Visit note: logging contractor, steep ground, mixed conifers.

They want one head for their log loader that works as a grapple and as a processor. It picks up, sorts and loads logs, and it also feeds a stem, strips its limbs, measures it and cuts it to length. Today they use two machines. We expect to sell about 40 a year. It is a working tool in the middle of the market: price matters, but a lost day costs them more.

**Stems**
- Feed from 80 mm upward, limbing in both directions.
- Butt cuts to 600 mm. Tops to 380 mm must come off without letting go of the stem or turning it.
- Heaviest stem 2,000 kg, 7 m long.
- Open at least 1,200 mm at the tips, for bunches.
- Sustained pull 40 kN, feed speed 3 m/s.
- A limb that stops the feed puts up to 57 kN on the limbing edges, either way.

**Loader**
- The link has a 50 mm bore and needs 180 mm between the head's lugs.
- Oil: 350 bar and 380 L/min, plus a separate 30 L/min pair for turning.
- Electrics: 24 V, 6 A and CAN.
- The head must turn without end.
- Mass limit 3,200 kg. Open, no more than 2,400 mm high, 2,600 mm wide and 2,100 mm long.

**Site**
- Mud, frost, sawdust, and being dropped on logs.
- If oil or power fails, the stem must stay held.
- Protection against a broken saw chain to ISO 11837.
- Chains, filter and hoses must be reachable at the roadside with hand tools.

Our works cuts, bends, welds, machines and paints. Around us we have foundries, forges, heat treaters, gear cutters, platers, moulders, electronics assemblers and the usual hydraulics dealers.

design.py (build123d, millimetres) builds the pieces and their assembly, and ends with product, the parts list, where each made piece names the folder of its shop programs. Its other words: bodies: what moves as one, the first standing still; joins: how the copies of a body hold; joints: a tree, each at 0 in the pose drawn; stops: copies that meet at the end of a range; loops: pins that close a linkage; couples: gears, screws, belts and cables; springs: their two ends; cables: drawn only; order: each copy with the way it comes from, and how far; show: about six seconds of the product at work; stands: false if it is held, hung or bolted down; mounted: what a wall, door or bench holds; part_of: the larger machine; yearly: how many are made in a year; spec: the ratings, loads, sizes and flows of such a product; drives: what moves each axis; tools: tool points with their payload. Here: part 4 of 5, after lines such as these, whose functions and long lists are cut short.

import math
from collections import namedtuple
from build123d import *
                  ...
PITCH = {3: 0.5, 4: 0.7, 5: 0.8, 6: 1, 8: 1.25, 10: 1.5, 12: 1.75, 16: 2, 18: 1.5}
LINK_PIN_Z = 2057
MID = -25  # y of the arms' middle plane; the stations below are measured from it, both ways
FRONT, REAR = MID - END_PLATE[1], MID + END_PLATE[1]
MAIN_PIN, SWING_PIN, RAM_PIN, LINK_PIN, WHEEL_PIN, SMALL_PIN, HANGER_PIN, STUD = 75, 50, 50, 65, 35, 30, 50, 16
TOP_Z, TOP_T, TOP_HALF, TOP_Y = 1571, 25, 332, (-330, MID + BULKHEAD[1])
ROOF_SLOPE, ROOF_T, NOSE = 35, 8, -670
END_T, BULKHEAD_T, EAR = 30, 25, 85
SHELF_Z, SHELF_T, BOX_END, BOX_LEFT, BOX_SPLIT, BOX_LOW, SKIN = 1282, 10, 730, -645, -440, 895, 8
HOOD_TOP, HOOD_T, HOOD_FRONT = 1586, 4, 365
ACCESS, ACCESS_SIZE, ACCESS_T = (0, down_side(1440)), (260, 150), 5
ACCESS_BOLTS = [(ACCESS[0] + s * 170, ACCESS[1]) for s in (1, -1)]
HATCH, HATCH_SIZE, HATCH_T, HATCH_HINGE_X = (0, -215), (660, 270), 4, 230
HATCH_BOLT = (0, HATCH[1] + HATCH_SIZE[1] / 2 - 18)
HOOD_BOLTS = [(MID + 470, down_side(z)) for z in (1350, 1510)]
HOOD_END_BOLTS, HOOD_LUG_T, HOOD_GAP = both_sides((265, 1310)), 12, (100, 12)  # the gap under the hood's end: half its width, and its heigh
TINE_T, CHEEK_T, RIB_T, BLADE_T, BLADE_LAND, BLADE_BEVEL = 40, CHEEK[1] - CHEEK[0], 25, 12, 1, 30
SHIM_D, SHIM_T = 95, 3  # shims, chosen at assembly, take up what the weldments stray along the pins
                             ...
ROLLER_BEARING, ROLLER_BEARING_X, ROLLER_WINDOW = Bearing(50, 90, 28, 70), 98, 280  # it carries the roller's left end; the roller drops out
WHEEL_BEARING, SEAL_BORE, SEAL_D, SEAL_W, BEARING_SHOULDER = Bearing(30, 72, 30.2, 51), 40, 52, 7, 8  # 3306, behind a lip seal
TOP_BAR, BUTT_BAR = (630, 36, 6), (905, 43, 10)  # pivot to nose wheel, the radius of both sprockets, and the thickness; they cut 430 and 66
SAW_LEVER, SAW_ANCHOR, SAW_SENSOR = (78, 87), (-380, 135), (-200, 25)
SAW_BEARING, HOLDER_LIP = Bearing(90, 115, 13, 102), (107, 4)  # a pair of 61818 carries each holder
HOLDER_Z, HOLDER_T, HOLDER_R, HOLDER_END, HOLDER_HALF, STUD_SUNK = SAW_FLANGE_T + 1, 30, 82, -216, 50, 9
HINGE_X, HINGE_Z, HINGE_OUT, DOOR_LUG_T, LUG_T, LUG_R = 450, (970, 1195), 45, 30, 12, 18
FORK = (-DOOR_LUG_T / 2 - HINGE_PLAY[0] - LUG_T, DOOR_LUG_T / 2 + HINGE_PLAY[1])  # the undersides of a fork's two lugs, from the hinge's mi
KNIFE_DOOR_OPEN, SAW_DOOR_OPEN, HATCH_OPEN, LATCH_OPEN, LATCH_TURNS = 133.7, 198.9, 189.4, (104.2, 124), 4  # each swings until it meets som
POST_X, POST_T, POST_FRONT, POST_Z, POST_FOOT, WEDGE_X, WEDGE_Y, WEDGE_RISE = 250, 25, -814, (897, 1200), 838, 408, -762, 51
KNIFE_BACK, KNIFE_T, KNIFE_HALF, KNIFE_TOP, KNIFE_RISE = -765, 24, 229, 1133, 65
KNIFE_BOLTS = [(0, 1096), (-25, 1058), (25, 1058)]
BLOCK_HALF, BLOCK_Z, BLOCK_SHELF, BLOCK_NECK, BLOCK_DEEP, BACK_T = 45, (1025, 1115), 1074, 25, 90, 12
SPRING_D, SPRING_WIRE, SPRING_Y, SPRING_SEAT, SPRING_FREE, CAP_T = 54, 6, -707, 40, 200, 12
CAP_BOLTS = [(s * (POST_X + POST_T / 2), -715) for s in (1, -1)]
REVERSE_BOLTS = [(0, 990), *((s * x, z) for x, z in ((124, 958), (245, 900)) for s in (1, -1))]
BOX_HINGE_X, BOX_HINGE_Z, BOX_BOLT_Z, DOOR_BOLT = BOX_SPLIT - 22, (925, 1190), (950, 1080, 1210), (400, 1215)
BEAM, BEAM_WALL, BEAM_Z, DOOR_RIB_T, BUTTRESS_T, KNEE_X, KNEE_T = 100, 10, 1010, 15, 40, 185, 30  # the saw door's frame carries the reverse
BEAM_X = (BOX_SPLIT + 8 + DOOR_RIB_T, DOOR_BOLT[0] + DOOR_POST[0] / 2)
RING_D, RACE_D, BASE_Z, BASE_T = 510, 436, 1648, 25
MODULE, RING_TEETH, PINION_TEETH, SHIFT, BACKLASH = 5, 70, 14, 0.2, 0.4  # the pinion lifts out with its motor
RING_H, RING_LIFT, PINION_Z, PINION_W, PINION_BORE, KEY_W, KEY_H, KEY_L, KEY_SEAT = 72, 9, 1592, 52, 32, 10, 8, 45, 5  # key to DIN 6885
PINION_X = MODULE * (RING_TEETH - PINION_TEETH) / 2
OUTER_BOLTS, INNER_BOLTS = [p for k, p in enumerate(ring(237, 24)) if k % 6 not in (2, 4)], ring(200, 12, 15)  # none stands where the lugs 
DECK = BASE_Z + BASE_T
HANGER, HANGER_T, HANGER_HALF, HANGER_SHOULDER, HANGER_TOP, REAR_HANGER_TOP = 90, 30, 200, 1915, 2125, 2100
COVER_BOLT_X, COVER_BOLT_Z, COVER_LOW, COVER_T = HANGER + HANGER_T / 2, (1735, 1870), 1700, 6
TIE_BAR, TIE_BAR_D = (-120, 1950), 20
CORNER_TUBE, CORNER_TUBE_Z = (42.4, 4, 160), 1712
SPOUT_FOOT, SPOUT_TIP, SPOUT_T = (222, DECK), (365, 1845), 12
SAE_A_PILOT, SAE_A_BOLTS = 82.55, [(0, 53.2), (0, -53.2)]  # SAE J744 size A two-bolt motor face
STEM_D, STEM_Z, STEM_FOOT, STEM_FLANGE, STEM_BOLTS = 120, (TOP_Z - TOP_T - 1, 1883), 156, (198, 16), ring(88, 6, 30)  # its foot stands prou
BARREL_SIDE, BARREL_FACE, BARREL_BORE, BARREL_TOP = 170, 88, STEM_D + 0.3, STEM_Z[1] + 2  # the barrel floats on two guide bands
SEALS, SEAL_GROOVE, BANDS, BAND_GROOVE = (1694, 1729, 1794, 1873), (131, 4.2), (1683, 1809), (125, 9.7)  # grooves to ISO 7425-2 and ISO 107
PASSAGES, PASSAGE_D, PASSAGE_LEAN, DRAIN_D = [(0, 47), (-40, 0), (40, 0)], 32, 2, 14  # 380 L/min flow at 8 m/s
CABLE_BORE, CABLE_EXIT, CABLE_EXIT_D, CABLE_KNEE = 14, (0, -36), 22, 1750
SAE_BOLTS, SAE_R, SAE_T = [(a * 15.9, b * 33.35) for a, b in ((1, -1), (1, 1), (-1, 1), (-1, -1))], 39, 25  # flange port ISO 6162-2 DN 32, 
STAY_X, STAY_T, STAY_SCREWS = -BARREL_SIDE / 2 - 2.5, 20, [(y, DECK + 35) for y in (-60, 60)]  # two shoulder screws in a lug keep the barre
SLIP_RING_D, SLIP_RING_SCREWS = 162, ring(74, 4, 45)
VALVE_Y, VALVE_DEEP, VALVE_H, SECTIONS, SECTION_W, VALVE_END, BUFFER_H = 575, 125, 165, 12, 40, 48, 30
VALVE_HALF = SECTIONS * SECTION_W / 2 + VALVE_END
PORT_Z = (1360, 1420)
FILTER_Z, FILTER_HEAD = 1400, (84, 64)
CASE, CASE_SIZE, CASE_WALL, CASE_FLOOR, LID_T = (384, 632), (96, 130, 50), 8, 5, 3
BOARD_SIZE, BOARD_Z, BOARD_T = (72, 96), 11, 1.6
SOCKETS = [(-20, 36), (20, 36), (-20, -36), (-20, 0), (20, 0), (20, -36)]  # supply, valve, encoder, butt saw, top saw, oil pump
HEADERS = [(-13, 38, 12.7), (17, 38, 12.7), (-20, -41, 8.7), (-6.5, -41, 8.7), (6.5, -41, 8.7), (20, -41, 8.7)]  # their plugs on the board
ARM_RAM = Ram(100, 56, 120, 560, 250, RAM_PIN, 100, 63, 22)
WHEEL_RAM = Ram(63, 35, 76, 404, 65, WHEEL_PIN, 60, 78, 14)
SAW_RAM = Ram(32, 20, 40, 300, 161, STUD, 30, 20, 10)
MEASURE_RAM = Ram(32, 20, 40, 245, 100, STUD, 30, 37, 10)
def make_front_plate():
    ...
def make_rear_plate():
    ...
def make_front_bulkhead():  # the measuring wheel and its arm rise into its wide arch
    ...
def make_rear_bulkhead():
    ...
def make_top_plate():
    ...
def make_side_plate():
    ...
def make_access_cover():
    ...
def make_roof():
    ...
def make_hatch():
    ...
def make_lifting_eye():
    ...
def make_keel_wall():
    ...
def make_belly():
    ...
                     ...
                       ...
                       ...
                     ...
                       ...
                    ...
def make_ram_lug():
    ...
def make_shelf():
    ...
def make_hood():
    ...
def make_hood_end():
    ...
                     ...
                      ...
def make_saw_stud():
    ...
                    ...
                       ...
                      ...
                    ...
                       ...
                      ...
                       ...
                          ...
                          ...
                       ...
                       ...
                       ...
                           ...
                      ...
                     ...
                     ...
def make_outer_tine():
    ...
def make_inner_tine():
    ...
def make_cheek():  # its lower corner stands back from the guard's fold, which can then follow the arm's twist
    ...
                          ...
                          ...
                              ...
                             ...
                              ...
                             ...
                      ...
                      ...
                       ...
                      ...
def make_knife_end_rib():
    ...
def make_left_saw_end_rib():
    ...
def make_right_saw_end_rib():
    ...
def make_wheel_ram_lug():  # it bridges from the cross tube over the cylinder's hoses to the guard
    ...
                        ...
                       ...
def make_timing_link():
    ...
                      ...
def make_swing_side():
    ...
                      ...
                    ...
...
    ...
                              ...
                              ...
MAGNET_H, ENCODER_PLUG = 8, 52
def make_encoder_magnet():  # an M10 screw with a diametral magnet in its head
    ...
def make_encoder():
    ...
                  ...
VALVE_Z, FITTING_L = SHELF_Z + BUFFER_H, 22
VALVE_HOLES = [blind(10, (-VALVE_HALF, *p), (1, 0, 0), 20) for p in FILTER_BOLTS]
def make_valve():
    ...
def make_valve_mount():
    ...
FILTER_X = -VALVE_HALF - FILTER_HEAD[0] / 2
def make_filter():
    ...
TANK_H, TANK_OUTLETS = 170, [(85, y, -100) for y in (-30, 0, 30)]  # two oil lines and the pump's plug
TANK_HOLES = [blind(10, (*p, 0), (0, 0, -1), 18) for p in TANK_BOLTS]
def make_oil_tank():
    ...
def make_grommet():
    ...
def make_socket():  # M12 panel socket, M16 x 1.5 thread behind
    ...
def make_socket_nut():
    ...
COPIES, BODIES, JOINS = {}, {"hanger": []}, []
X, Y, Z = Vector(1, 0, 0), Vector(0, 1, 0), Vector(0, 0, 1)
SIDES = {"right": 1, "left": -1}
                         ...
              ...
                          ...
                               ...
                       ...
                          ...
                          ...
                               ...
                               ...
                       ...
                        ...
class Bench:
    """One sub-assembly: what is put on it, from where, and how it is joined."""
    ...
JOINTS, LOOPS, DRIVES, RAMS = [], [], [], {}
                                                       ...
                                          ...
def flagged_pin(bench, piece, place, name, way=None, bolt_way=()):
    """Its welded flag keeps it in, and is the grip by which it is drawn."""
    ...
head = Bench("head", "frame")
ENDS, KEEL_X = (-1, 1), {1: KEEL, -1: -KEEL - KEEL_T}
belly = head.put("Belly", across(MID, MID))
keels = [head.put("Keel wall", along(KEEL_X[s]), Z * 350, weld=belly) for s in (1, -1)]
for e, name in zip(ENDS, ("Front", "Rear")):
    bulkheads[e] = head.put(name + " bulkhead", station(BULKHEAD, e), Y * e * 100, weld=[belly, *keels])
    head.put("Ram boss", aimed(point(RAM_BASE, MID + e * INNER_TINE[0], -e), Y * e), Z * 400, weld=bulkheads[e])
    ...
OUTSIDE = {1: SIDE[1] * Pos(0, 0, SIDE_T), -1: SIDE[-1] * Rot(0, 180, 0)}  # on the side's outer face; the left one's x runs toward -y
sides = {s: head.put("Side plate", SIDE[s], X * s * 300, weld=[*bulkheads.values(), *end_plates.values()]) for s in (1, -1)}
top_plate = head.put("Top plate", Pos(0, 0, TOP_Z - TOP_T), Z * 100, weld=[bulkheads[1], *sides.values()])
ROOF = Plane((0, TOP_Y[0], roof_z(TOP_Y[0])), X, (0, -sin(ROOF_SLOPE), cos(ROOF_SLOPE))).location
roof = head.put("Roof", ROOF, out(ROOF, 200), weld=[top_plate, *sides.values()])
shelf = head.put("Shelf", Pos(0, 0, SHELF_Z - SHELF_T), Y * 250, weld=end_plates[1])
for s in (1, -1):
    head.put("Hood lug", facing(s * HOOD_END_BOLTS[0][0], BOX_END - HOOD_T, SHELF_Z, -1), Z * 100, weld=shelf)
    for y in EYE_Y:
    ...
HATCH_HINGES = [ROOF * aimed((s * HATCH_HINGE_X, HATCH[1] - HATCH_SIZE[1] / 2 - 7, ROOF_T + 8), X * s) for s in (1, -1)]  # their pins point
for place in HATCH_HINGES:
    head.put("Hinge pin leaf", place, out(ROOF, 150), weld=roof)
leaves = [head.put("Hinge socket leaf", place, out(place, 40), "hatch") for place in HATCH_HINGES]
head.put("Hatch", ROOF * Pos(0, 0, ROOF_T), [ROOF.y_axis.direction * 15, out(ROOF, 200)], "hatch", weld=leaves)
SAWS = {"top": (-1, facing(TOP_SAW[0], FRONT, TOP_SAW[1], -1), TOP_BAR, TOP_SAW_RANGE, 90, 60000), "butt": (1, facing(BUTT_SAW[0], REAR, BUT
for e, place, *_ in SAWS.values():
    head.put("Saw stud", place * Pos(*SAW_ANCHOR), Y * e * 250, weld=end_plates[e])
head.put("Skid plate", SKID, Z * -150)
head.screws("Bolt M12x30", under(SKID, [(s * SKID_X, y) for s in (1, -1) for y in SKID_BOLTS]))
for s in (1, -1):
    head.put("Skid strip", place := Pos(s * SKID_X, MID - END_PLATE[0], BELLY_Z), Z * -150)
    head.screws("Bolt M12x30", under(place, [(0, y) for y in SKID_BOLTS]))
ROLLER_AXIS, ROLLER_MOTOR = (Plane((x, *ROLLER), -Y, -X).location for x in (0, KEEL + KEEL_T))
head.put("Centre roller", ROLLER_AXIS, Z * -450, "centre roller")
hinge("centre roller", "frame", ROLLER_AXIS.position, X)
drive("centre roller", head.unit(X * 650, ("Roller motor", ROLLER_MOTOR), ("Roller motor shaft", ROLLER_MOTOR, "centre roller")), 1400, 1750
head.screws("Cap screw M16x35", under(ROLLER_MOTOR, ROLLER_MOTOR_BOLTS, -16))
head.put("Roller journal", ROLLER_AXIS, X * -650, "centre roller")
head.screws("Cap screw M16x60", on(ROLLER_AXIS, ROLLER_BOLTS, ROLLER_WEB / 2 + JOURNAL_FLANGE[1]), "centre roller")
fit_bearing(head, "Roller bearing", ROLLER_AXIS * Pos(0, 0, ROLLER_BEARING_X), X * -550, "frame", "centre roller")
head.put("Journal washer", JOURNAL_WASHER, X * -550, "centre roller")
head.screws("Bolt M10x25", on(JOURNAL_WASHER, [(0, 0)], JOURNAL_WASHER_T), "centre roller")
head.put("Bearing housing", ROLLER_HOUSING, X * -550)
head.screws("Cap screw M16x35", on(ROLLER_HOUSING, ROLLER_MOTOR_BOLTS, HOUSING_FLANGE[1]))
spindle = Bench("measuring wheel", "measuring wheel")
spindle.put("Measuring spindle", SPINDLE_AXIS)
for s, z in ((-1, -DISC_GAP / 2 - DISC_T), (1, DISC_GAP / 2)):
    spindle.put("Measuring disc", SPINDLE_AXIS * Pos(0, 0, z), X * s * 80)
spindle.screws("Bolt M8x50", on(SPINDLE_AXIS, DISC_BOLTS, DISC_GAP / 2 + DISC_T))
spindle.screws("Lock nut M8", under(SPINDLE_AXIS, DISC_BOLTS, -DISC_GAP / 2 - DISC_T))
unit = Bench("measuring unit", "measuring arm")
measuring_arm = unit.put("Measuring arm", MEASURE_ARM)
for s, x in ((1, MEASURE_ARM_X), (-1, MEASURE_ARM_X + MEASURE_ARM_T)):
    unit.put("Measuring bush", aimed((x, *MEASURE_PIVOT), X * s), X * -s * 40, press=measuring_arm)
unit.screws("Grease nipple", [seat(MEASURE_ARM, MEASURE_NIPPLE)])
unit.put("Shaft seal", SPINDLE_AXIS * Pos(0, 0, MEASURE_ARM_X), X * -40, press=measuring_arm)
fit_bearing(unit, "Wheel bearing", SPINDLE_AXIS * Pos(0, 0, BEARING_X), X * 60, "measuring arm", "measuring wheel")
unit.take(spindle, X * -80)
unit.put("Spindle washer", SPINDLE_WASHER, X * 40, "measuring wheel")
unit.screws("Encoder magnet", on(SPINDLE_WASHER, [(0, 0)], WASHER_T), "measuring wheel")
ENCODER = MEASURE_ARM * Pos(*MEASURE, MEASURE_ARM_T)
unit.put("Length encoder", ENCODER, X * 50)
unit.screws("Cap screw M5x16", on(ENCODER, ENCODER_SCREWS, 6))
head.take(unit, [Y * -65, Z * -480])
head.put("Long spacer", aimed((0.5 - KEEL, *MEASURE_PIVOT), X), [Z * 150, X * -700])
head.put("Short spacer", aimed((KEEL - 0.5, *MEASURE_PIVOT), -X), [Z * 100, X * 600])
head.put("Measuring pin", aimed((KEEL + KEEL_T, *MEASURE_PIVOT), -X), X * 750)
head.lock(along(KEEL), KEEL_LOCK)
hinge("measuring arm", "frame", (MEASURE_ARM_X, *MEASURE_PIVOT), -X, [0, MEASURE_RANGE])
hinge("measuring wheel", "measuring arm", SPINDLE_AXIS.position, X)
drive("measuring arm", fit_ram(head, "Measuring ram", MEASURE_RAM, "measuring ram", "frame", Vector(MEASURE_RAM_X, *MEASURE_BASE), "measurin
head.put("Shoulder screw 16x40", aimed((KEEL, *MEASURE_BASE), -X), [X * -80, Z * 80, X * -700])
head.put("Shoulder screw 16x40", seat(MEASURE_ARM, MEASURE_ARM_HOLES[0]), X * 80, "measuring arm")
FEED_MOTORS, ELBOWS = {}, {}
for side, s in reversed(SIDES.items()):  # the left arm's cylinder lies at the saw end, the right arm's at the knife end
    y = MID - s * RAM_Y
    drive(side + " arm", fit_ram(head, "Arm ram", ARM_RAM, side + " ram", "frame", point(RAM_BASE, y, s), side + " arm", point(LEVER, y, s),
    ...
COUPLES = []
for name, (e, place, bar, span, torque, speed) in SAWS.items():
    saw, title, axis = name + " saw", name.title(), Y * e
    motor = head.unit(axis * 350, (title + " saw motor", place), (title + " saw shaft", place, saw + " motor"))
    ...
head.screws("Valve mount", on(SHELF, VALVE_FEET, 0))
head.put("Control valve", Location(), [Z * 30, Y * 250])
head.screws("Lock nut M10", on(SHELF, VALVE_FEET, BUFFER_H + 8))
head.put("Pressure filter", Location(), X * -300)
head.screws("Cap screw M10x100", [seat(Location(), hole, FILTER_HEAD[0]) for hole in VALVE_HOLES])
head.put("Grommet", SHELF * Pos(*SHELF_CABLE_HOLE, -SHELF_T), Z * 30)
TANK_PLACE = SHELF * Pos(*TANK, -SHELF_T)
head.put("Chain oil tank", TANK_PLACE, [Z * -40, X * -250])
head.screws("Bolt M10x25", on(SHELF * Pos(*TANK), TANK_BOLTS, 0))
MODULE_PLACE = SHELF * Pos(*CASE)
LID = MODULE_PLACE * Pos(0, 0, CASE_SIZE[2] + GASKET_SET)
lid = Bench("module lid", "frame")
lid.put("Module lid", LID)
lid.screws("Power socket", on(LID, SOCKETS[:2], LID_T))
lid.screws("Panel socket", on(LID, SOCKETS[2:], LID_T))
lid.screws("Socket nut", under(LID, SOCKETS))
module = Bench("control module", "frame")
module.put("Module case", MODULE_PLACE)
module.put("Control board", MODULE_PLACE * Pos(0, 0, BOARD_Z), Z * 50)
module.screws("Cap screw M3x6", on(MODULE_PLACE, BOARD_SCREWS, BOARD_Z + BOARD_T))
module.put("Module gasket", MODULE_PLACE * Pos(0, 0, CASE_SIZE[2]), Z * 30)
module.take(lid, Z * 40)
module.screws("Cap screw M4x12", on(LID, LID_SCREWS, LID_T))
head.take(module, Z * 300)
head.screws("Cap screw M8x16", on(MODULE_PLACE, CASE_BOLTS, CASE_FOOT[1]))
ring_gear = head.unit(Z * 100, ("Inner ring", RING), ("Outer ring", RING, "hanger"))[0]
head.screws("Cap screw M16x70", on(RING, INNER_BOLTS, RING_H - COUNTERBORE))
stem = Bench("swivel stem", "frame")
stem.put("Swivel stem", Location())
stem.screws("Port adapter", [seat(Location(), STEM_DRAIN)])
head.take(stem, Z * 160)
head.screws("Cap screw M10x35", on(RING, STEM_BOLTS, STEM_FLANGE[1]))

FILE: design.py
for plane in STEM_PORTS:  # they go in through the side covers
    head.put("Elbow flange", plane.location, [Z * -66, plane.x_dir * 480])
    head.screws("Cap screw M12x40", on(plane.location, SAE_BOLTS, SAE_T), beyond=[Z * -25, plane.x_dir * 520])
housing = Bench("rotator housing", "hanger")
base = housing.put("Rotator base", Pos(0, 0, BASE_Z))
LUGS = [across(e * HANGER, e * LUG_FACE) for e in ENDS]
lugs = [housing.put("Hanger lug", LUGS[0], Z * 100, weld=base)]
tie_bar = housing.put("Tie bar", aimed(point(TIE_BAR, -HANGER), Y), Y * 100, weld=lugs[0])
lugs.append(housing.put("Rear hanger lug", LUGS[1], Y * 200, weld=[base, tie_bar]))
housing.put("Swivel stay", along(STAY_X - STAY_T), X * -200, weld=base)
spout_sides = []
for s in (1, -1):
    rib = housing.put("Hanger rib", along(s * COVER_BOLT_X - RIB_T / 2), Y * -150, weld=[base, lugs[0]])
    housing.put("Corner tube", Pos(s * (COVER_BOLT_X + (RIB_T + CORNER_TUBE[0]) / 2), -LUG_FACE - CORNER_TUBE[0] / 2, CORNER_TUBE_Z), Vector(s * 100, -100, 0), weld=[rib, lugs[0]])
    spout_sides.append(housing.put("Spout side", along(s * (COVER_BOLT_X + SPOUT_T / 2) - SPOUT_T / 2), Y * 200, weld=[base, lugs[1]]))
housing.put("Spout back", SPOUT[0].location, Y * 200, weld=spout_sides)
housing.screws("Hose union", on(SPOUT[0].location, UNIONS, SKIN))
housing.screws("Union nut", under(SPOUT[0].location, UNIONS))
ROTATOR_MOTOR, PINION = Pos(PINION_X, 0, DECK), Pos(PINION_X, 0, PINION_Z)
drive("rotator", housing.unit(Z * 550, ("Rotator motor", ROTATOR_MOTOR), ("Rotator motor shaft", ROTATOR_MOTOR, "pinion")), 2200, 2800, 114)
housing.screws("Cap screw M12x40", on(ROTATOR_MOTOR, SAE_A_BOLTS, 16))
housing.put("Key", ROTATOR_MOTOR * Pos(PINION_BORE / 2 - KEY_SEAT, 0, SHAFT_END + 5), X * 150, "pinion")
pinion = housing.put("Pinion", PINION, Z * -80, "pinion")
housing.put("Pinion washer", PINION * Pos(0, 0, -WASHER_T), Z * -30, "pinion")
housing.screws("Bolt M10x20", under(PINION, [(0, 0)], -WASHER_T), "pinion")
head.take(housing, Z * 300)
head.body = "hanger"
head.screws("Bolt M16x50", on(Location(), OUTER_BOLTS, DECK))
barrel = Bench("swivel barrel", "hanger")
barrel.put("Swivel barrel", Location())
for z in SEALS:
    barrel.put("Swivel seal", Pos(0, 0, z - SEAL_GROOVE[1] / 2 + 0.1), "opened")
for z in BANDS:
    barrel.put("Guide band", Pos(0, 0, z - BAND_GROOVE[1] / 2 + 0.1), "wound")
head.take(barrel, Z * 520)
head.screws("Shoulder screw 16x25", [aimed((-BARREL_SIDE / 2, *p), -X) for p in STAY_SCREWS])
head.screws("Port adapter", [seat(Location(), BARREL_DRAIN)], beyond=[Y * 30, Z * 450])
for plane in BARREL_PORTS:
    head.put("Hose flange", plane.location, [Y * 60, Z * 400])
    head.screws("Cap screw M12x40", on(plane.location, SAE_BOLTS, SAE_T))
SLIP_RING = Pos(0, 0, BARREL_TOP)
head.unit(Z * 380, ("Slip ring", SLIP_RING), ("Slip ring rotor", SLIP_RING, "frame"))
head.screws("Cap screw M6x16", on(SLIP_RING, SLIP_RING_SCREWS, 6))
for e in ENDS:
    flagged_pin(head, "Hanger pin", facing(0, e * LUG_FACE, LINK_PIN_Z, e), f"hanger pin {e + 2}")
for way in (X, -X, -Y):
    place = Plane(way * HANGER_HALF, -way, Z.cross(way)).location
    head.put("Rotator cover", place, way * 200)
    head.screws("Bolt M12x25", [place * aimed((-COVER_T, z, s * COVER_BOLT_X), -X) for s in (1, -1) for z in COVER_BOLT_Z])
head.body = "frame"
JOINTS.insert(0, {"name": "rotator", "type": "hinge", "on": "hanger", "moves": "frame", "at": [0, 0, TOP_Z + RING_H / 2], "axis": list(Z)})
hinge("pinion", "hanger", PINION.position, Z)
COUPLES.append({"follows": "pinion", "drive": "rotator", "ratio": RING_TEETH / PINION_TEETH, "between": [pinion, ring_gear]})


# ---------------------------------------------------------------- doors, knives and covers
def hinge_bolt(x, y, z):
    head.screws("Bolt M16x80", under(Pos(x, y, z), [(0, 0)], FORK[0]))
    head.screws("Lock nut M16", [Pos(x, y, z + FORK[1] + LUG_T)])  # run down to the lug, not tightened


def unscrew(name, base, place, pitch, travel):
    JOINTS.append({"name": name, "type": "screw", "on": base, "moves": name, "at": list(place.position), "axis": list(out(place, 1)), "pitch": pitch, "range": [0, 360 * travel / pitch], "comes_out": True})
    return {name: 360 * travel / pitch}


door = Bench("knife door", "knife door")
face = door.put("Door face", across(NOSE, NOSE + SKIN))
bands = {s: door.put("Door band", across(NOSE + SKIN, FRONT, s), Y * 100, weld=face) for s in (1, -1)}
LATCH_Y = NOSE + SKIN + LUG_T
LATCH_NUT = FRONT - HINGE_OUT - LATCH_Y + LUG_T  # the nut's seat, from the swing bolt's pin
for z in HINGE_Z:
    door.put("Door lug", Pos(HINGE_X, FRONT - HINGE_OUT, z - DOOR_LUG_T / 2), X * 80, weld=bands[1])
    door.put("Latch lug", Plane((-HINGE_X, LATCH_Y, z), -X, -Y).location, X * -80, weld=bands[-1])
POSTS = {1: along(POST_X), -1: along(-POST_EDGE)}
posts = {s: door.put("Guide post", POSTS[s], Y * -100, weld=face) for s in (1, -1)}
knife_back = door.put("Knife back", across(KEEPER_BACK, KEEPER_BACK + BACK_T), Y * -100, weld=list(posts.values()))
for s in (1, -1):
    for name, plane in (("Guide cheek", WEDGE[0]), ("Guide toe", TOE[0]), ("Guide toe", BROW[0].offset(-SKIN))):
        door.put(name, pair(plane, SKIN)[s], Y * -200, weld=[face, posts[s]])
spring_block = door.put("Spring block", Location(), Y * -150, "top knife")
for side, s in SIDES.items():
    door.put(side.title() + " keeper", Location(), Y * -200)
    door.screws("Bolt M16x60", [seat(Location(), hole, POST_T) for hole in keeper_bolts(s)])
    door.screws("Grease nipple", [seat(Location(), keeper_nipple(s))])
KNIFE = across(KNIFE_BACK, KNIFE_BACK)
door.put("Top knife", KNIFE, Z * -380, "top knife")
door.screws("Bolt M16x40", on(KNIFE, KNIFE_BOLTS, KNIFE_T), "top knife")
SPRING_FOOT = Vector(0, SPRING_Y, BLOCK_SHELF - SPRING_SEAT)
spring = door.put("Knife spring", Pos(SPRING_FOOT), Z * 260, "top knife")
cap = Bench("spring cap", "knife door")
CAP = Pos(0, 0, POST_Z[1])
cap.put("Spring spigot", under(CAP, [(0, SPRING_Y)])[0], Z * -50, weld=cap.put("Spring cap", CAP))
door.take(cap, Z * 150)
door.screws("Bolt M12x30", on(CAP, CAP_BOLTS, CAP_T))
head.take(door, Y * -200)
unlatched = {}
for name, z, span in zip(("lower latch", "upper latch"), HINGE_Z, LATCH_OPEN):
    hinge_bolt(HINGE_X, FRONT - HINGE_OUT, z)
    LATCH = facing(-HINGE_X, FRONT - HINGE_OUT, z, -1)
    head.put("Swing bolt", LATCH, X * -200, name)
    hinge_bolt(-HINGE_X, FRONT - HINGE_OUT, z)
    head.screws("Lock nut M16", on(LATCH, [(0, 0)], LATCH_NUT), name + " nut")
    eased = {name + " nut": 360 * LATCH_TURNS}
    hinge(name, "frame", LATCH.position, -Z, [0, span], after=eased, holds_by="hand")
    unscrew(name + " nut", name, LATCH, PITCH[16], SWING_BOLT_L - LATCH_NUT)
    unlatched |= {**eased, name: 90}
hinge("knife door", "frame", (HINGE_X, FRONT - HINGE_OUT, HINGE_Z[0]), Z, [0, KNIFE_DOOR_OPEN], after=unlatched, holds_by="hand")
JOINTS.append({"name": "top knife", "type": "slide", "on": "knife door", "moves": "top knife", "at": [0, KNIFE_BACK - KNIFE_T / 2, KNIFE_BOLTS[1][1]], "axis": list(Z), "range": [0, KNIFE_RISE], "holds_by": "load"})

box = Bench("saw box", "frame")
box_wall = box.put("Saw box", Location())
box.put("Door post", aimed((BOX_HINGE_X, REAR, BOX_HINGE_Z[0]), Y), X * 100, weld=box_wall)
saw_door = Bench("saw door", "saw door")
door_plate = saw_door.put("Saw door", across(BOX_END - SKIN, BOX_END))
saw_door.put("Saw door end", DOOR_END[0].location, Y * -100, weld=door_plate)
beam = saw_door.put("Door beam", along(BEAM_X[0]) * Pos(BEAM_FACE - BEAM / 2, BEAM_Z + BEAM / 2), Y * -150, weld=door_plate)
saw_door.put("Door rib", along(BEAM_X[0] - DOOR_RIB_T), X * -50, weld=[door_plate, beam])
buttress = saw_door.put("Door buttress", along(BEAM_X[1]), Y * -250, weld=[door_plate, beam])
saw_door.put("Door post", aimed(point(DOOR_BOLT, REAR), Y), Y * -250, weld=[door_plate, buttress])
for s in (1, -1):
    saw_door.put("Door knee", along(s * KNEE_X - KNEE_T / 2), Z * -150, weld=[door_plate, beam])
for z in BOX_HINGE_Z:
    saw_door.put("Door strap", Pos(BOX_HINGE_X, BOX_END, z - DOOR_LUG_T / 2), Y * 100, weld=door_plate)
    for low in FORK:
        box.put("Hinge lug", Pos(BOX_HINGE_X, BOX_END, z + low), Y * 100, weld=box_wall)
reverse = Bench("reverse knife", "saw door")
reverse.put("Reverse knife", facing(0, BOX_END + BLADE_T, 0, 1), Y * 100, weld=reverse.put("Reverse flange", facing(0, BOX_END, 0, 1)))
saw_door.take(reverse, Y * 100)
saw_door.screws("Bolt M12x40", [facing(x, BOX_END + BLADE_T, z, 1) for x, z in REVERSE_BOLTS])
saw_door.screws("Lock nut M12", [facing(x, BOX_END - SKIN, z, -1) for x, z in REVERSE_BOLTS])
head.take(box, Y * 300)
head.screws("Bolt M12x30", [aimed((BOX_LEFT - SKIN, REAR - END_T / 2, z), -X) for z in BOX_BOLT_Z])
head.take(saw_door, Y * 300)
for z in BOX_HINGE_Z:
    hinge_bolt(BOX_HINGE_X, BOX_END + HINGE_OUT, z)
DOOR_LOCK = facing(DOOR_BOLT[0], BOX_END, DOOR_BOLT[1], 1)
head.screws("Bolt M16x220", [DOOR_LOCK], "saw door bolt")
hinge("saw door", "frame", (BOX_HINGE_X, BOX_END + HINGE_OUT, BOX_HINGE_Z[0]), Z, [0, SAW_DOOR_OPEN], after=unscrew("saw door bolt", "frame", DOOR_LOCK, PITCH[16], 222), holds_by="hand")

hood = Bench("rear hood", "frame")
hood.put("Hood end", across(BOX_END - HOOD_T, BOX_END), Y * 50, weld=hood.put("Hood", across(HOOD_FRONT, BOX_END)))
head.take(hood, Z * 350)
head.screws("Bolt M10x16", [facing(x, BOX_END, z, 1) for x, z in HOOD_END_BOLTS])
for s in (1, -1):
    head.screws("Bolt M12x16", on(OUTSIDE[s], [(s * y, v) for y, v in HOOD_BOLTS], HOOD_T))
    head.put("Access cover", OUTSIDE[s] * Pos(*ACCESS), out(OUTSIDE[s], 200))
    head.screws("Bolt M10x16", on(OUTSIDE[s], ACCESS_BOLTS, ACCESS_T))
HATCH_LOCK = ROOF * Pos(*HATCH_BOLT, ROOF_T + HATCH_T)
head.screws("Bolt M8x12", [HATCH_LOCK], "hatch bolt")
hinge("hatch", "frame", HATCH_HINGES[0].position, X, [0, HATCH_OPEN], after=unscrew("hatch bolt", "frame", HATCH_LOCK, PITCH[8], 15), holds_by="hand")

# ================================================================ hoses and cables
End = namedtuple("End", "body at way")
def port(body, place, spot, way): return End(body, at(place, *spot), at(place, *way) - place.position)
def on_frame(spot, way): return End("frame", Vector(spot), way)
def valve(section, row): return on_frame((section_x(section), VALVE_Y - FITTING_L, PORT_Z[row]), -Y)
def valve_end(s, z, x=0): return on_frame((s * (VALVE_HALF - VALVE_END / 2 + x), VALVE_Y, z), -Y)
def drain(s, k): return valve_end(s, VALVE_Z + 18 + 26 * k, 8)
def pilot(section): return on_frame((section_x(section), VALVE_Y + 20, VALVE_Z + VALVE_H + 35), -Y)
def swivel(k): return port("frame", STEM_PORTS[k - 1].location, (FLANGE_REACH, 0, FLANGE_REACH), X) if k else on_frame((*PASSAGES[0], STEM_Z[0] - ADAPTER_H), -Z)
def cylinder(name, ram, k): return port(name, RAMS[name], ram_ports(ram)[k], Y)
def banjo(name, k, s): return port(name, RAMS[name], Vector(ram_ports(WHEEL_RAM)[k]) + Vector(0, -7, s * 0.8 * WHEEL_RAM.port), Z * s)
def stroke_sensor(name, ram, s): return port(name, RAMS[name], (ram_stations(ram)[0] + 10, 0, s * ram.tube / 2), Z * s)
def feed_motor(side, k): return port(side + " swing", FEED_MOTORS[SIDES[side]], FEED_PORTS[k], -Z)
def over_hub(side, y): return (*point(on_swing(-110, 50), MID + y, SIDES[side]), side + " swing")  # a feed hose runs between the swing hub and the cross tube
def case_drain(side): return port(side + " swing", ELBOWS[SIDES[side]], ELBOW, X)
def saw_motor(name, k): return port("frame", SAWS[name][1], SAW_PORTS[k], Y)
def bar_oil(name): return port(name + " saw", SAWS[name][1], Vector(OIL_INLET.at) + (0, OIL_NIPPLE_H, HOLDER_Z), Y)
def home_sensor(name): return port("frame", SAWS[name][1], (*SAW_SENSOR, -END_T - 32), -Z)
def socket(k): return port("frame", LID, (*SOCKETS[k], LID_T + 14), Z)
def socket_lead(k): return cable(3, port("frame", LID, (*SOCKETS[k], LID_T - 9), -Z), run := 6 if math.dist(SOCKETS[k], HEADERS[k][:2]) < 15 else 10, [], run, port("frame", MODULE_PLACE * Pos(0, 0, BOARD_Z), HEADERS[k], Z))
def oil_tank(k): return port("frame", TANK_PLACE, TANK_OUTLETS[k], X)
def rotator_motor(k): return port("hanger", ROTATOR_MOTOR, ROTATOR_PORTS[k], Z)
def union(k): return port("hanger", SPOUT[0].location, (*UNIONS[k], SKIN + 22), Z)


BEND = 3.3  # a bend's radius, in diameters


def cable(d, start, lead, corners, tail, end):
    """Straight runs and round bends from port to port. A corner goes with the frame, or with the body that it names."""
    nodes = [start.at, start.at + start.way * lead, *(Vector(c[:3]) for c in corners), *[end.at + end.way * tail] * bool(tail), end.at]
    bodies = [start.body, *((*c, "frame")[3] for c in corners), end.body]
    through = [(start.body, start.at, start.way)]
    for body, a, b, c in zip(bodies, nodes, nodes[1:], nodes[2:]):
        before, after = (b - a).normalized(), (c - b).normalized()
        cut = BEND * d * tan(before.get_angle(after) / 2)
        through += [(body, b - before * cut, before), (body, b + after * cut, after)] if cut > 5 else [(body, b, (before + after).normalized())]
    through.append((end.body, end.at, -end.way))
    return {"d": d, "finish": "black rubber", "through": [[body, list(spot), list(way)] for body, spot, way in through]}


CABLES = [
    cable(46, swivel(1), 190, [(FILTER_X, 330, FILTER_Z)], 0, on_frame((FILTER_X, VALVE_Y, FILTER_Z), -Y)),  # pressure
    cable(46, swivel(2), 175, [(VALVE_HALF - VALVE_END / 2, 330, 1435)], 0, valve_end(1, 1435)),  # return
    cable(16, swivel(0), 75, [(95, 125, 1400), (272, 330, 1385)], 100, drain(1, 2)),  # drain
    cable(25, valve(0, 0), 100, [(-300, 440, 1230)], 90, saw_motor("butt", 0)),  # butt saw
    cable(25, valve(0, 1), 125, [(-346, 430, 1330)], 110, saw_motor("butt", 1)),
    cable(16, valve(1, 0), 200, [], 90, cylinder("left ram", ARM_RAM, 1)),  # arms
    cable(16, valve(1, 1), 208, [(-129, 295, 1473)], 58, cylinder("left ram", ARM_RAM, 0)),
    cable(16, valve(8, 0), 400, [(80, 40, 1380), (35, -155, 1380)], 90, cylinder("right ram", ARM_RAM, 0)),
    cable(16, valve(8, 1), 620, [], 135, cylinder("right ram", ARM_RAM, 1)),
    cable(25, valve(2, 0), 420, [(-240, 40, 1270), over_hub("left", 35)], 40, feed_motor("left", 0)),  # left feed wheel
    cable(25, valve(2, 1), 505, [(-270, -40, 1290), over_hub("left", -35)], 40, feed_motor("left", 1)),
    cable(13, drain(-1, 1), 375, [(-330, 100, 1270), (-400, 15, 980)], 110, case_drain("left")),
    cable(25, valve(11, 0), 425, [(265, 20, 1295), over_hub("right", 35)], 40, feed_motor("right", 1)),  # right feed wheel
    cable(25, valve(11, 1), 490, [(260, -60, 1300), over_hub("right", -35)], 40, feed_motor("right", 0)),
    cable(13, drain(1, 1), 375, [(365, 110, 1210), (400, 15, 980)], 110, case_drain("right")),
    cable(10, valve(3, 0), 665, [(-400, -125, 1125), (-535, -125, 1085), (-600, -125, 1040, "left arm"), (-730, -128, 1030, "left wheel ram")], 75, banjo("left wheel ram", 1, -1)),  # left swing
    cable(10, valve(3, 1), 710, [(-400, -105, 1150), (-530, -105, 1080), (-620, -102, 1030, "left arm"), (-735, -100, 1045, "left arm")], 110, banjo("left wheel ram", 0, -1)),
    cable(10, valve(10, 0), 665, [(400, -130, 1140), (535, -122, 1085), (600, -125, 1040, "right arm"), (730, -128, 1030, "right wheel ram")], 80, banjo("right wheel ram", 1, 1)),  # right swing
    cable(10, valve(10, 1), 700, [(400, -110, 1150), (530, -105, 1080), (620, -102, 1030, "right arm"), (735, -100, 1045, "right arm")], 100, banjo("right wheel ram", 0, 1)),
    cable(10, valve(4, 0), 85, [(-20, 465, 1235), (-15, 570, 1240)], 70, cylinder("butt saw ram", SAW_RAM, 1)),  # saw feeds
    cable(10, valve(4, 1), 125, [(10, 430, 1235)], 50, cylinder("butt saw ram", SAW_RAM, 0)),
    cable(10, valve(5, 0), 800, [(25, -450, 1345), (15, -520, 1250), (15, -620, 1240)], 60, cylinder("top saw ram", SAW_RAM, 1)),
    cable(10, valve(5, 1), 750, [(25, -450, 1385), (-10, -520, 1260)], 60, cylinder("top saw ram", SAW_RAM, 0)),
    cable(10, valve(6, 0), 170, [(15, 330, 1340), (25, 200, 1335)], 80, cylinder("measuring ram", MEASURE_RAM, 0)),  # measuring arm
    cable(10, valve(6, 1), 500, [], 100, cylinder("measuring ram", MEASURE_RAM, 1)),
    cable(25, valve(7, 0), 150, [(110, 295, 1325), (115, 140, 1325)], 130, port("frame", ROLLER_MOTOR, ROLLER_PORTS[0], Y)),  # centre roller
    cable(25, valve(7, 1), 400, [(65, 40, 1330)], 140, port("frame", ROLLER_MOTOR, ROLLER_PORTS[1], Y)),
    cable(25, valve(9, 0), 700, [(250, -300, 1350), (250, -495, 1340)], 120, saw_motor("top", 0)),  # top saw
    cable(25, valve(9, 1), 650, [(265, -300, 1410), (280, -520, 1400)], 120, saw_motor("top", 1)),
    cable(13, drain(-1, 0), 130, [(-365, 412, 1200)], 70, saw_motor("butt", 2)),  # the saw and roller motors' case drains
    cable(13, drain(1, 0), 450, [(290, 0, 1380), (275, -300, 1335), (270, -462, 1330)], 120, saw_motor("top", 2)),
    cable(10, drain(-1, 2), 60, [(-200, 515, 1390), (160, 515, 1390), (160, 400, 1390), (160, 290, 1330), (175, -10, 1300)], 100, port("frame", ROLLER_MOTOR, ROLLER_PORTS[2], Y)),
    cable(10, rotator_motor(1), 65, [(50, 60, 1920, "hanger"), (50, 150, 1895, "hanger")], 60, union(0)),  # rotator
    cable(10, rotator_motor(0), 95, [(-50, -22, 1958, "hanger"), (-50, 60, 1920, "hanger"), (-50, 150, 1895, "hanger")], 60, union(1)),
    cable(6, oil_tank(0), 45, [(-395, 590, 1250), (-245, 539, 1250), (-255, 539, 1135, "butt saw")], 35, bar_oil("butt")),  # chain oil; each hose has a slack bow behind its holder
    cable(6, oil_tank(1), 45, [(-435, 695, 1230), (-430, 690, 1350), (-385, 565, 1435), (-310, 545, 1440), (-285, 450, 1450), (-250, 100, 1435), (200, -250, 1460), (120, -450, 1410), (30, -500, 1290), (20, -592, 1272), (230, -592, 1270), (275, -589, 1210), (180, -589, 1150, "top saw")], 35, bar_oil("top")),
    cable(7, on_frame((0, 0, BARREL_TOP - 20), -Z), BARREL_TOP - 20 - CABLE_KNEE, [(0, -54, 1440), (120, 180, 1440), (215, 345, 1450), (285, 540, 1470), (330, 605, 1450)], 65, socket(0)),  # supply and CAN
    cable(7, socket(1), 50, [(360, 640, 1440), (310, 560, 1490)], 35, pilot(11)),  # valve pilots
    cable(7, socket(2), 55, [(350, 520, 1365), (335, 385, 1335), (330, 150, 1350), (150, -200, 1110), (85, -260, 1090), (85, -340, 1000, "measuring arm")], 40, port("measuring arm", ENCODER, (ENCODER_PLUG, 0, 14), X)),  # length encoder
    cable(7, socket(3), 60, [(335, 525, 1415), (335, 470, 1315), (75, 440, 1305), (-175, 445, 1165)], 40, home_sensor("butt")),  # home sensors
    cable(7, socket(4), 80, [(335, 545, 1385), (265, 315, 1410), (335, -80, 1455), (90, -385, 1410), (30, -465, 1380), (145, -497, 1135)], 25, home_sensor("top")),
    cable(7, socket(5), 45, [(360, 695, 1400), (290, 710, 1400), (250, 715, 1400), (0, 715, 1400), (-280, 715, 1345), (-440, 700, 1340), (-445, 690, 1220)], 45, oil_tank(2)),  # oil pump
    cable(7, pilot(5), 40, [(-15, 535, 1470), (0, 350, 1480), (95, 170, 1340)], 45, stroke_sensor("left ram", ARM_RAM, -1)),  # position sensors
    cable(7, pilot(4), 40, [(-60, 535, 1470), (-60, 340, 1465), (-70, -180, 1345)], 50, stroke_sensor("right ram", ARM_RAM, -1)),
    cable(7, pilot(0), 44, [(-200, 535, 1469), (-257, 350, 1470), (-321, -150, 1300), (-463, -179, 1176), (-525, -148, 1085), (-620, -145, 1035, "left arm"), (-760, -145, 1065, "left arm")], 216, stroke_sensor("left wheel ram", WHEEL_RAM, -1)),
    cable(7, pilot(9), 45, [(200, 530, 1460), (215, 350, 1465), (225, 200, 1445), (305, 60, 1420), (340, -150, 1300), (420, -160, 1130), (525, -145, 1085), (620, -145, 1035, "right arm"), (760, -145, 1065, "right arm")], 140, stroke_sensor("right wheel ram", WHEEL_RAM, 1)),
    *(socket_lead(k) for k in range(len(SOCKETS))),
]


def copies(name, piece): return [place * piece for place in COPIES[name]]


if __name__ == "__main__":
    assembly = Compound(children=[
        *copies("Belly", make_belly()),  # Belly
        *copies("Keel wall", make_keel_wall()),  # Keel wall
        *copies("Front bulkhead", make_front_bulkhead()),  # Front bulkhead
        *copies("Ram boss", make_ram_boss()),  # Ram boss
        *copies("Ram gusset", make_ram_gusset()),  # Ram gusset
        *copies("Ram lug", make_ram_lug()),  # Ram lug
        *copies("Ram web", make_ram_web()),  # Ram web
        *copies("Keel tie", make_keel_tie()),  # Keel tie
        *copies("Front plate", make_front_plate()),  # Front plate
        *copies("Rear bulkhead", make_rear_bulkhead()),  # Rear bulkhead
        *copies("Rear plate", make_rear_plate()),  # Rear plate
        *copies("Side plate", make_side_plate()),  # Side plate
        *copies("Top plate", make_top_plate()),  # Top plate
        *copies("Roof", make_roof()),  # Roof
        *copies("Shelf", make_shelf()),  # Shelf
        *copies("Hood lug", make_hood_lug()),  # Hood lug
        *copies("Lifting eye", make_lifting_eye()),  # Lifting eye
        *copies("Hinge lug", make_hinge_lug()),  # Hinge lug
        *copies("Hinge pin leaf", make_hinge_pin_leaf()),  # Hinge pin leaf
        *copies("Hinge socket leaf", make_hinge_socket_leaf()),  # Hinge socket leaf
        *copies("Hatch", make_hatch()),  # Hatch
        *copies("Saw stud", make_saw_stud()),  # Saw stud
        *copies("Skid plate", make_skid_plate()),  # Skid plate
        *copies("Skid strip", make_skid_strip()),  # Skid strip
        *copies("Bolt M12x30", make_bolt(12, 30)),  # Bolt M12x30
        *copies("Centre roller", make_centre_roller()),  # Centre roller
        *copies("Roller motor", make_roller_motor()),  # Roller motor
        *copies("Roller motor shaft", make_roller_motor_shaft()),  # Roller motor shaft

        *copies("Cap screw M16x35", make_cap_screw(16, 35)),  # Cap screw M16x35
        *copies("Roller journal", make_roller_journal()),  # Roller journal
        *copies("Cap screw M16x60", make_cap_screw(16, 60)),  # Cap screw M16x60
        *copies("Roller bearing outer ring", make_outer_race(ROLLER_BEARING)),  # Roller bearing outer ring
        *copies("Roller bearing inner ring", make_inner_race(ROLLER_BEARING)),  # Roller bearing inner ring
        *copies("Journal washer", make_journal_washer()),  # Journal washer
        *copies("Bearing housing", make_bearing_housing()),  # Bearing housing
        *copies("Measuring spindle", make_measuring_spindle()),  # Measuring spindle
        *copies("Measuring disc", make_measuring_disc()),  # Measuring disc
        *copies("Bolt M8x50", make_bolt(8, 50)),  # Bolt M8x50
        *copies("Lock nut M8", make_lock_nut(8)),  # Lock nut M8
        *copies("Measuring arm", make_measuring_arm()),  # Measuring arm
        *copies("Measuring bush", make_measuring_bush()),  # Measuring bush
        *copies("Shaft seal", make_ring(SEAL_BORE, SEAL_D, SEAL_W)),  # Shaft seal
        *copies("Wheel bearing outer ring", make_outer_race(WHEEL_BEARING)),  # Wheel bearing outer ring
        *copies("Wheel bearing inner ring", make_inner_race(WHEEL_BEARING)),  # Wheel bearing inner ring
        *copies("Encoder magnet", make_encoder_magnet()),  # Encoder magnet
        *copies("Spindle washer", make_spindle_washer()),  # Spindle washer
        *copies("Bolt M10x20", make_bolt(10, 20)),  # Bolt M10x20
        *copies("Length encoder", make_encoder()),  # Length encoder
        *copies("Cap screw M5x16", make_cap_screw(5, 16)),  # Cap screw M5x16
        *copies("Long spacer", make_long_spacer()),  # Long spacer
        *copies("Short spacer", make_short_spacer()),  # Short spacer
        *copies("Measuring pin", make_measuring_pin()),  # Measuring pin
        *copies("Set screw M12x30", make_set_screw(12, 30)),  # Set screw M12x30
        *copies("Measuring ram barrel", make_ram_barrel(MEASURE_RAM)),  # Measuring ram barrel
        *copies("Measuring ram rod", make_ram_rod(MEASURE_RAM)),  # Measuring ram rod
        *copies("Shoulder screw 16x40", make_shoulder_screw(16, 40)),  # Shoulder screw 16x40
        *copies("Arm ram barrel", make_ram_barrel(ARM_RAM)),  # Arm ram barrel
        *copies("Arm ram rod", make_ram_rod(ARM_RAM)),  # Arm ram rod
        *copies("Ram pin", make_ram_pin()),  # Ram pin
        *copies("Ram flag", make_ram_flag()),  # Ram flag
        *copies("Bolt M16x35", make_bolt(16, 35)),  # Bolt M16x35
        *copies("Cross tube", make_cross_tube()),  # Cross tube
        *copies("Knife-end rib", make_knife_end_rib()),  # Knife-end rib
        *copies("Left saw-end rib", make_left_saw_end_rib()),  # Left saw-end rib
        *copies("Cheek", make_cheek()),  # Cheek
        *copies("Inner hub", make_inner_hub()),  # Inner hub
        *copies("Stub tube", make_stub_tube()),  # Stub tube
        *copies("Outer tine", make_outer_tine()),  # Outer tine
        *copies("Outer hub", make_outer_hub()),  # Outer hub
        *copies("Outer doubler", make_outer_doubler()),  # Outer doubler
        *copies("Outer front blade", make_outer_front_blade()),  # Outer front blade
        *copies("Outer rear blade", make_outer_rear_blade()),  # Outer rear blade
        *copies("Left guard", make_left_guard()),  # Left guard
        *copies("Wheel ram lug", make_wheel_ram_lug()),  # Wheel ram lug
        *copies("Inner bush", make_inner_bush()),  # Inner bush
        *copies("Grease nipple", make_grease_nipple_nipple()),  # Grease nipple
        *copies("Outer bush", make_outer_bush()),  # Outer bush
        *copies("Pivot shim", make_ring(MAIN_PIN, SHIM_D, SHIM_T)),  # Pivot shim
        *copies("Swing hub", make_swing_hub()),  # Swing hub
        *copies("Swing side", make_swing_side()),  # Swing side
        *copies("Swing web", make_swing_web()),  # Swing web
        *copies("Motor plate", make_motor_plate()),  # Motor plate
        *copies("Rod lug", make_rod_lug()),  # Rod lug
        *copies("Motor band", make_motor_band()),  # Motor band
        *copies("Swing bush", make_swing_bush()),  # Swing bush
        *copies("Feed motor", make_feed_motor()),  # Feed motor
        *copies("Feed motor shaft", make_feed_motor_shaft()),  # Feed motor shaft
        *copies("Bolt M16x40", make_bolt(16, 40)),  # Bolt M16x40
        *copies("Elbow", make_elbow()),  # Elbow
        *copies("Feed wheel", make_feed_wheel()),  # Feed wheel
        *copies("Bolt M16x50", make_bolt(16, 50)),  # Bolt M16x50
        *copies("Wheel ram barrel", make_ram_barrel(WHEEL_RAM)),  # Wheel ram barrel
        *copies("Wheel ram rod", make_ram_rod(WHEEL_RAM)),  # Wheel ram rod
        *copies("Wheel ram pin", make_wheel_ram_pin()),  # Wheel ram pin
        *copies("Swing pin", make_swing_pin()),  # Swing pin
        *copies("Arm pin", make_arm_pin()),  # Arm pin
        *copies("Pin flag", make_pin_flag()),  # Pin flag
        *copies("Timing link", make_timing_link()),  # Timing link
        *copies("Link bush", make_link_bush()),  # Link bush
        *copies("Timing pin", make_timing_pin()),  # Timing pin
        *copies("Crank pin", make_crank_pin()),  # Crank pin
        *copies("Pin collar", make_pin_collar()),  # Pin collar
        *copies("Right saw-end rib", make_right_saw_end_rib()),  # Right saw-end rib
        *copies("Inner tine", make_inner_tine()),  # Inner tine
        *copies("Inner doubler", make_inner_doubler()),  # Inner doubler
        *copies("Inner front blade", make_inner_front_blade()),  # Inner front blade
        *copies("Inner rear blade", make_inner_rear_blade()),  # Inner rear blade
        *copies("Right guard", make_right_guard()),  # Right guard
        *copies("Top saw motor", make_saw_motor()),  # Top saw motor
        *copies("Top saw shaft", make_saw_shaft(TOP_BAR)),  # Top saw shaft
        *copies("Low-head screw M10x25", make_low_head_screw()),  # Low-head screw M10x25
        *copies("Home sensor", make_home_sensor()),  # Home sensor
        *copies("Sensor nut", make_thin_nut()),  # Sensor nut
        *copies("Bar holder", make_bar_holder()),  # Bar holder
        *copies("Saw bearing outer ring", make_outer_race(SAW_BEARING)),  # Saw bearing outer ring
        *copies("Saw bearing inner ring", make_inner_race(SAW_BEARING)),  # Saw bearing inner ring
        *copies("Bearing retainer", make_bearing_retainer()),  # Bearing retainer
        *copies("Bolt M6x16", make_bolt(6, 16)),  # Bolt M6x16
        *copies("Chain catcher", make_chain_catcher()),  # Chain catcher
        *copies("Cap screw M8x40", make_cap_screw(8, 40)),  # Cap screw M8x40
        *copies("Tension pin", make_tension_pin()),  # Tension pin
        *copies("Cap screw M10x40", make_cap_screw(10, 40)),  # Cap screw M10x40
        *copies("Oil nipple", make_oil_nipple()),  # Oil nipple
        *copies("Bar pad", make_bar_pad()),  # Bar pad
        *copies("Circlip", make_circlip()),  # Circlip
        *copies("Bar clamp", make_bar_clamp()),  # Bar clamp
        *copies("Top saw bar", make_saw_bar(TOP_BAR)),  # Top saw bar
        *copies("Top nose wheel", make_nose_wheel(TOP_BAR)),  # Top nose wheel
        *copies("Top saw chain", make_saw_chain(TOP_BAR, 10.26)),  # Top saw chain
        *copies("Bolt M12x50", make_bolt(12, 50)),  # Bolt M12x50
        *copies("Saw ram barrel", make_ram_barrel(SAW_RAM)),  # Saw ram barrel
        *copies("Saw ram rod", make_ram_rod(SAW_RAM)),  # Saw ram rod
        *copies("Shoulder screw 16x30", make_shoulder_screw(16, 30)),  # Shoulder screw 16x30
        *copies("Shoulder screw 16x25", make_shoulder_screw(16, 25)),  # Shoulder screw 16x25
        *copies("Butt saw motor", make_saw_motor()),  # Butt saw motor
        *copies("Butt saw shaft", make_saw_shaft(BUTT_BAR)),  # Butt saw shaft
        *copies("Butt saw bar", make_saw_bar(BUTT_BAR)),  # Butt saw bar
        *copies("Butt nose wheel", make_nose_wheel(BUTT_BAR)),  # Butt nose wheel
        *copies("Butt saw chain", make_saw_chain(BUTT_BAR, 19.05)),  # Butt saw chain
        *copies("Valve mount", make_valve_mount()),  # Valve mount
        *copies("Control valve", make_valve()),  # Control valve
        *copies("Lock nut M10", make_lock_nut(10)),  # Lock nut M10
        *copies("Pressure filter", make_filter()),  # Pressure filter
        *copies("Cap screw M10x100", make_cap_screw(10, 100)),  # Cap screw M10x100
        *copies("Grommet", make_grommet()),  # Grommet
        *copies("Chain oil tank", make_oil_tank()),  # Chain oil tank
        *copies("Bolt M10x25", make_bolt(10, 25)),  # Bolt M10x25
        *copies("Module lid", make_module_lid()),  # Module lid
        *copies("Power socket", make_socket()),  # Power socket
        *copies("Panel socket", make_socket()),  # Panel socket
        *copies("Socket nut", make_socket_nut()),  # Socket nut
        *copies("Module case", make_module_case()),  # Module case
        *copies("Control board", make_control_board()),  # Control board
        *copies("Cap screw M3x6", make_cap_screw(3, 6)),  # Cap screw M3x6
        *copies("Module gasket", make_module_gasket()),  # Module gasket
        *copies("Cap screw M4x12", make_cap_screw(4, 12)),  # Cap screw M4x12
        *copies("Cap screw M8x16", make_cap_screw(8, 16)),  # Cap screw M8x16
        *copies("Inner ring", make_inner_ring()),  # Inner ring
        *copies("Outer ring", make_outer_ring()),  # Outer ring
        *copies("Cap screw M16x70", make_cap_screw(16, 70)),  # Cap screw M16x70
        *copies("Swivel stem", make_swivel_stem()),  # Swivel stem
        *copies("Port adapter", make_port_adapter()),  # Port adapter
        *copies("Cap screw M10x35", make_cap_screw(10, 35)),  # Cap screw M10x35
        *copies("Elbow flange", make_hose_flange(elbow=True)),  # Elbow flange
        *copies("Cap screw M12x40", make_cap_screw(12, 40)),  # Cap screw M12x40
        *copies("Bolt M12x40", make_bolt(12, 40)),  # Bolt M12x40
        *copies("Rotator base", make_rotator_base()),  # Rotator base
        *copies("Hanger lug", make_hanger_lug()),  # Hanger lug
        *copies("Rear hanger lug", make_rear_hanger_lug()),  # Rear hanger lug
        *copies("Corner tube", make_corner_tube()),  # Corner tube
        *copies("Tie bar", make_tie_bar()),  # Tie bar
        *copies("Hanger rib", make_hanger_rib()),  # Hanger rib
        *copies("Spout side", make_spout_side()),  # Spout side
        *copies("Spout back", make_spout_back()),  # Spout back
        *copies("Hose union", make_hose_union()),  # Hose union
        *copies("Union nut", make_thin_nut()),  # Union nut
        *copies("Rotator motor", make_rotator_motor()),  # Rotator motor
        *copies("Rotator motor shaft", make_rotator_motor_shaft()),  # Rotator motor shaft
        *copies("Key", make_key()),  # Key
        *copies("Pinion", make_pinion()),  # Pinion
        *copies("Pinion washer", make_pinion_washer()),  # Pinion washer
        *copies("Swivel barrel", make_swivel_barrel()),  # Swivel barrel
        *copies("Swivel seal", make_ring(STEM_D, SEAL_GROOVE[0], SEAL_GROOVE[1] - 0.2)),  # Swivel seal
        *copies("Guide band", make_guide_band()),  # Guide band
        *copies("Swivel stay", make_swivel_stay()),  # Swivel stay
        *copies("Hose flange", make_hose_flange(elbow=False)),  # Hose flange
        *copies("Slip ring", make_slip_ring()),  # Slip ring
        *copies("Slip ring rotor", make_slip_ring_rotor()),  # Slip ring rotor
        *copies("Cap screw M6x16", make_cap_screw(6, 16)),  # Cap screw M6x16
        *copies("Hanger pin", make_hanger_pin()),  # Hanger pin
        *copies("Hanger flag", make_pin_flag()),  # Hanger flag
        *copies("Rotator cover", make_rotator_cover()),  # Rotator cover
        *copies("Bolt M12x25", make_bolt(12, 25)),  # Bolt M12x25
        *copies("Door face", make_door_face()),  # Door face
        *copies("Door band", make_door_band()),  # Door band
        *copies("Door lug", make_door_lug()),  # Door lug
        *copies("Latch lug", make_latch_lug()),  # Latch lug
        *copies("Guide post", make_guide_post()),  # Guide post
        *copies("Knife back", make_knife_back()),  # Knife back
        *copies("Guide cheek", make_guide_cheek()),  # Guide cheek
        *copies("Guide toe", make_guide_toe()),  # Guide toe
        *copies("Spring block", make_spring_block()),  # Spring block
        *copies("Top knife", make_top_knife()),  # Top knife
        *copies("Right keeper", make_right_keeper()),  # Right keeper
        *copies("Left keeper", make_left_keeper()),  # Left keeper
        *copies("Bolt M16x60", make_bolt(16, 60)),  # Bolt M16x60
        *copies("Knife spring", make_knife_spring()),  # Knife spring
        *copies("Spring cap", make_spring_cap()),  # Spring cap
        *copies("Spring spigot", make_spring_spigot()),  # Spring spigot
        *copies("Bolt M16x80", make_bolt(16, 80)),  # Bolt M16x80
        *copies("Lock nut M16", make_lock_nut(16)),  # Lock nut M16
        *copies("Swing bolt", make_swing_bolt()),  # Swing bolt
        *copies("Saw box", make_saw_box()),  # Saw box
        *copies("Door post", make_door_post()),  # Door post
        *copies("Saw door", make_saw_door()),  # Saw door
        *copies("Saw door end", make_saw_door_end()),  # Saw door end
        *copies("Door beam", make_door_beam()),  # Door beam
        *copies("Door rib", make_door_rib()),  # Door rib
        *copies("Door buttress", make_door_buttress()),  # Door buttress
        *copies("Door knee", make_door_knee()),  # Door knee
        *copies("Door strap", make_door_strap()),  # Door strap
        *copies("Reverse flange", make_reverse_flange()),  # Reverse flange
        *copies("Reverse knife", make_reverse_knife()),  # Reverse knife
        *copies("Lock nut M12", make_lock_nut(12)),  # Lock nut M12
        *copies("Bolt M16x220", make_bolt(16, 220)),  # Bolt M16x220
        *copies("Hood", make_hood()),  # Hood
        *copies("Hood end", make_hood_end()),  # Hood end
        *copies("Bolt M12x16", make_bolt(12, 16)),  # Bolt M12x16
        *copies("Access cover", make_access_cover()),  # Access cover
        *copies("Bolt M10x16", make_bolt(10, 16)),  # Bolt M10x16
        *copies("Bolt M8x12", make_bolt(8, 12)),  # Bolt M8x12
    ])


# ================================================================ product
WHITE, DARK, BLACK, ZINC = "#f1eee4 paint", "#5e554d paint", "#2c2825 paint", "#b8a66a paint"
S355, WEAR, CHROME_MOLY = "structural steel S355", "wear steel 450 HB", "alloy steel 42CrMo4"
MADE = {
    (S355, WHITE): """Belly, Keel wall, Ram boss, Ram gusset, Ram web, Ram lug, Keel tie, Front plate, Rear plate, Side plate, Top plate, Roof, Shelf, Lifting eye, Hinge lug,
        Saw stud, Pin flag, Door face, Door band, Door lug, Latch lug, Guide post, Knife back, Guide cheek, Guide toe, Right keeper, Left keeper, Spring cap, Spring spigot, Saw box, Saw door, Saw door end, Door post,
        Door beam, Door rib, Door buttress, Door knee, Door strap, Reverse flange, Hood, Hood end, Hood lug, Access cover, Hatch""",
    (S355, DARK): "Cross tube, Knife-end rib, Left saw-end rib, Right saw-end rib, Cheek, Inner hub, Outer hub, Stub tube, Left guard, Right guard, Wheel ram lug, Pin collar",
    (S355, BLACK): """Swing hub, Swing side, Swing web, Motor plate, Rod lug, Motor band, Measuring arm, Long spacer, Short spacer, Bar holder, Bar clamp, Rotator base, Hanger lug, Tie bar, Hanger rib, Spout side,
        Spout back, Rotator cover, Hanger flag, Ram flag, Spring block, Rear hanger lug, Corner tube, Swivel stay, Bearing housing, Chain catcher""",
    (S355, "zinc steel"): "Spindle washer, Pinion washer, Journal washer, Bearing retainer, Bar pad",
    (WEAR, DARK): "Inner tine, Outer tine, Inner doubler, Outer doubler, Inner front blade, Inner rear blade, Outer front blade, Outer rear blade",
    (WEAR, WHITE): "Skid plate, Skid strip, Reverse knife, Front bulkhead, Rear bulkhead",
    (WEAR, "#6b5a38 paint"): "Timing link",
    (WEAR, "#5a4a28 paint"): "Measuring disc",
    ("cast steel", "#3a322e paint"): "Feed wheel, Centre roller",
    (CHROME_MOLY, DARK): "Top knife",
    (CHROME_MOLY, "chrome"): "Arm pin, Hanger pin, Swing pin, Ram pin, Timing pin, Crank pin, Wheel ram pin, Measuring pin, Swivel stem",
    (CHROME_MOLY, "blackened steel"): "Pinion, Measuring spindle, Swivel barrel, Roller journal, Tension pin",
    ("phosphor bronze", "bronze"): "Inner bush, Outer bush, Swing bush, Measuring bush, Link bush",
    ("spring steel", "blackened steel"): "Knife spring",
    ("aluminium 6061-T6", "aluminium"): "Module case, Module lid",
    ("rubber NBR", "black rubber"): "Module gasket",
    ("FR4", "green"): "Control board",
}
SAME_SHAPE = {"Hanger flag": "Pin flag"}
PIECES = {name: {"folder": SAME_SHAPE.get(name, name).lower().replace(" ", "_").replace("-", "_"), "material": material, "finish": finish}
          for (material, finish), names in MADE.items() for name in map(str.strip, names.split(","))}
# Bolts are 10.9 and cap screws 12.9; what goes into a tapped hole takes medium thread locker, which no join names
STANDARDS = {"Bolt": ("ISO4017", ZINC), "Cap screw": ("ISO4762", "blackened steel"), "Set screw": ("ISO4026", "blackened steel"), "Lock nut": ("ISO7040", ZINC)}
for name in COPIES:
    kind, _, size = name.rpartition(" ")
    if kind in STANDARDS:
        PIECES[name] = {"bought": f"{STANDARDS[kind][0]} {size}", "finish": STANDARDS[kind][1]}


def thread(d, pitch, start, end, male=True): return {"male": male, "d": d, "pitch": pitch, "from": list(start), "to": list(end)}
def threads(holes): return [thread(h.d, h.pitch, h.at, Vector(h.at) + Vector(h.along) * h.length, False) for h in holes]


def buy(sold_as, *parts, material="steel"):
    for name, finish, grams, *screws in parts:
        PIECES[name] = {"bought": sold_as, "material": material, "finish": finish, "grams": grams, **({"threads": screws[0]} if screws else {})}


buy("radial piston hydraulic wheel motor 934 cm3, 350 bar", ("Feed motor", BLACK, 58000, threads([DRAIN_PORT])), ("Feed motor shaft", "steel", 24000, threads(FEED_SHAFT_HOLES)))
buy("hydraulic wheel motor 400 cm3, 280 bar", ("Roller motor", BLACK, 12000), ("Roller motor shaft", "steel", 5500, threads(ROLLER_SHAFT_HOLES)))
buy("orbital hydraulic motor 315 cm3, SAE A flange, with cross-port relief valves", ("Rotator motor", BLACK, 7500), ("Rotator motor shaft", "steel", 3200, threads(ROTATOR_SHAFT_HOLES)))
buy("four-point slewing ring bearing 510 mm, sealed, internal gear m5 z70", ("Inner ring", "steel", 25500), ("Outer ring", BLACK, 30000, threads(OUTER_RING_HOLES)))
for title, size, bar, chain, grams in (("Top", 19, "0.404 inch, 67 cm", "0.404 inch", (2000, 470, 60)), ("Butt", 30, "3/4 inch, 95 cm", "3/4 inch", (6400, 1190, 280))):
    buy(f"bent-axis hydraulic saw motor {size} cm3 with bar journal and {chain} sprocket", (title + " saw motor", BLACK, 9000), (title + " saw shaft", "steel", 2600))
    buy(f"harvester saw bar {bar} with nose sprocket", (title + " saw bar", "#c9a227 paint", grams[0]), (title + " nose wheel", "steel", grams[2]))
    buy(f"harvester saw chain {chain}", (title + " saw chain", "steel", grams[1]))
for kind, ram, more, grams in (("Arm", ARM_RAM, "350 bar, end cushions, load check valve, position sensor", (22000, 13000)), ("Wheel", WHEEL_RAM, "250 bar, load check valve with 250 bar relief to the rod side, position sensor", (8000, 4500)),
                               ("Saw", SAW_RAM, "180 bar", (1300, 800)), ("Measuring", MEASURE_RAM, "37 mm wide, 180 bar", (1100, 700))):
    buy(f"hydraulic cylinder {ram.bore}/{ram.rod} x {ram.stroke}, bushed eye ends with grease nipples for {ram.pin} mm pins, {more}", (kind + " ram barrel", BLACK, grams[0]), (kind + " ram rod", "chrome", grams[1]))
buy("slip ring 6 ways, 24 V 6 A, sealed, with M12 socket", ("Slip ring", "black plastic", 700), ("Slip ring rotor", "steel", 260, [thread(16, 2, (0, 0, SLIP_CORE[2][1]), (0, 0, SLIP_CORE[2][2]))]))
buy("sectional hydraulic valve, 12 sections with CAN pilot modules 24 V, 350 bar, 380 L/min", ("Control valve", "#3c3c3c paint", 88000, threads(VALVE_HOLES)))
buy("hydraulic manifold-mounted pressure filter, 200 um screen, 420 bar, 380 L/min", ("Pressure filter", "#3c3c3c paint", 4500))
buy("chain oil tank 2.5 L with metering pump 24 V 0.75 A", ("Chain oil tank", WHITE, 4000, threads(TANK_HOLES)))
buy("rubber buffer mount 50 x 30 M10, two studs", ("Valve mount", "black rubber", 150, [thread(10, 1.5, (0, 0, -SHELF_T), (0, 0, 0)), thread(10, 1.5, (0, 0, BUFFER_H), (0, 0, BUFFER_H + 22))]))
buy("touchless magnetic shaft encoder 24 V, sealed cap with M12 plug", ("Length encoder", "aluminium", 320), material="aluminium")
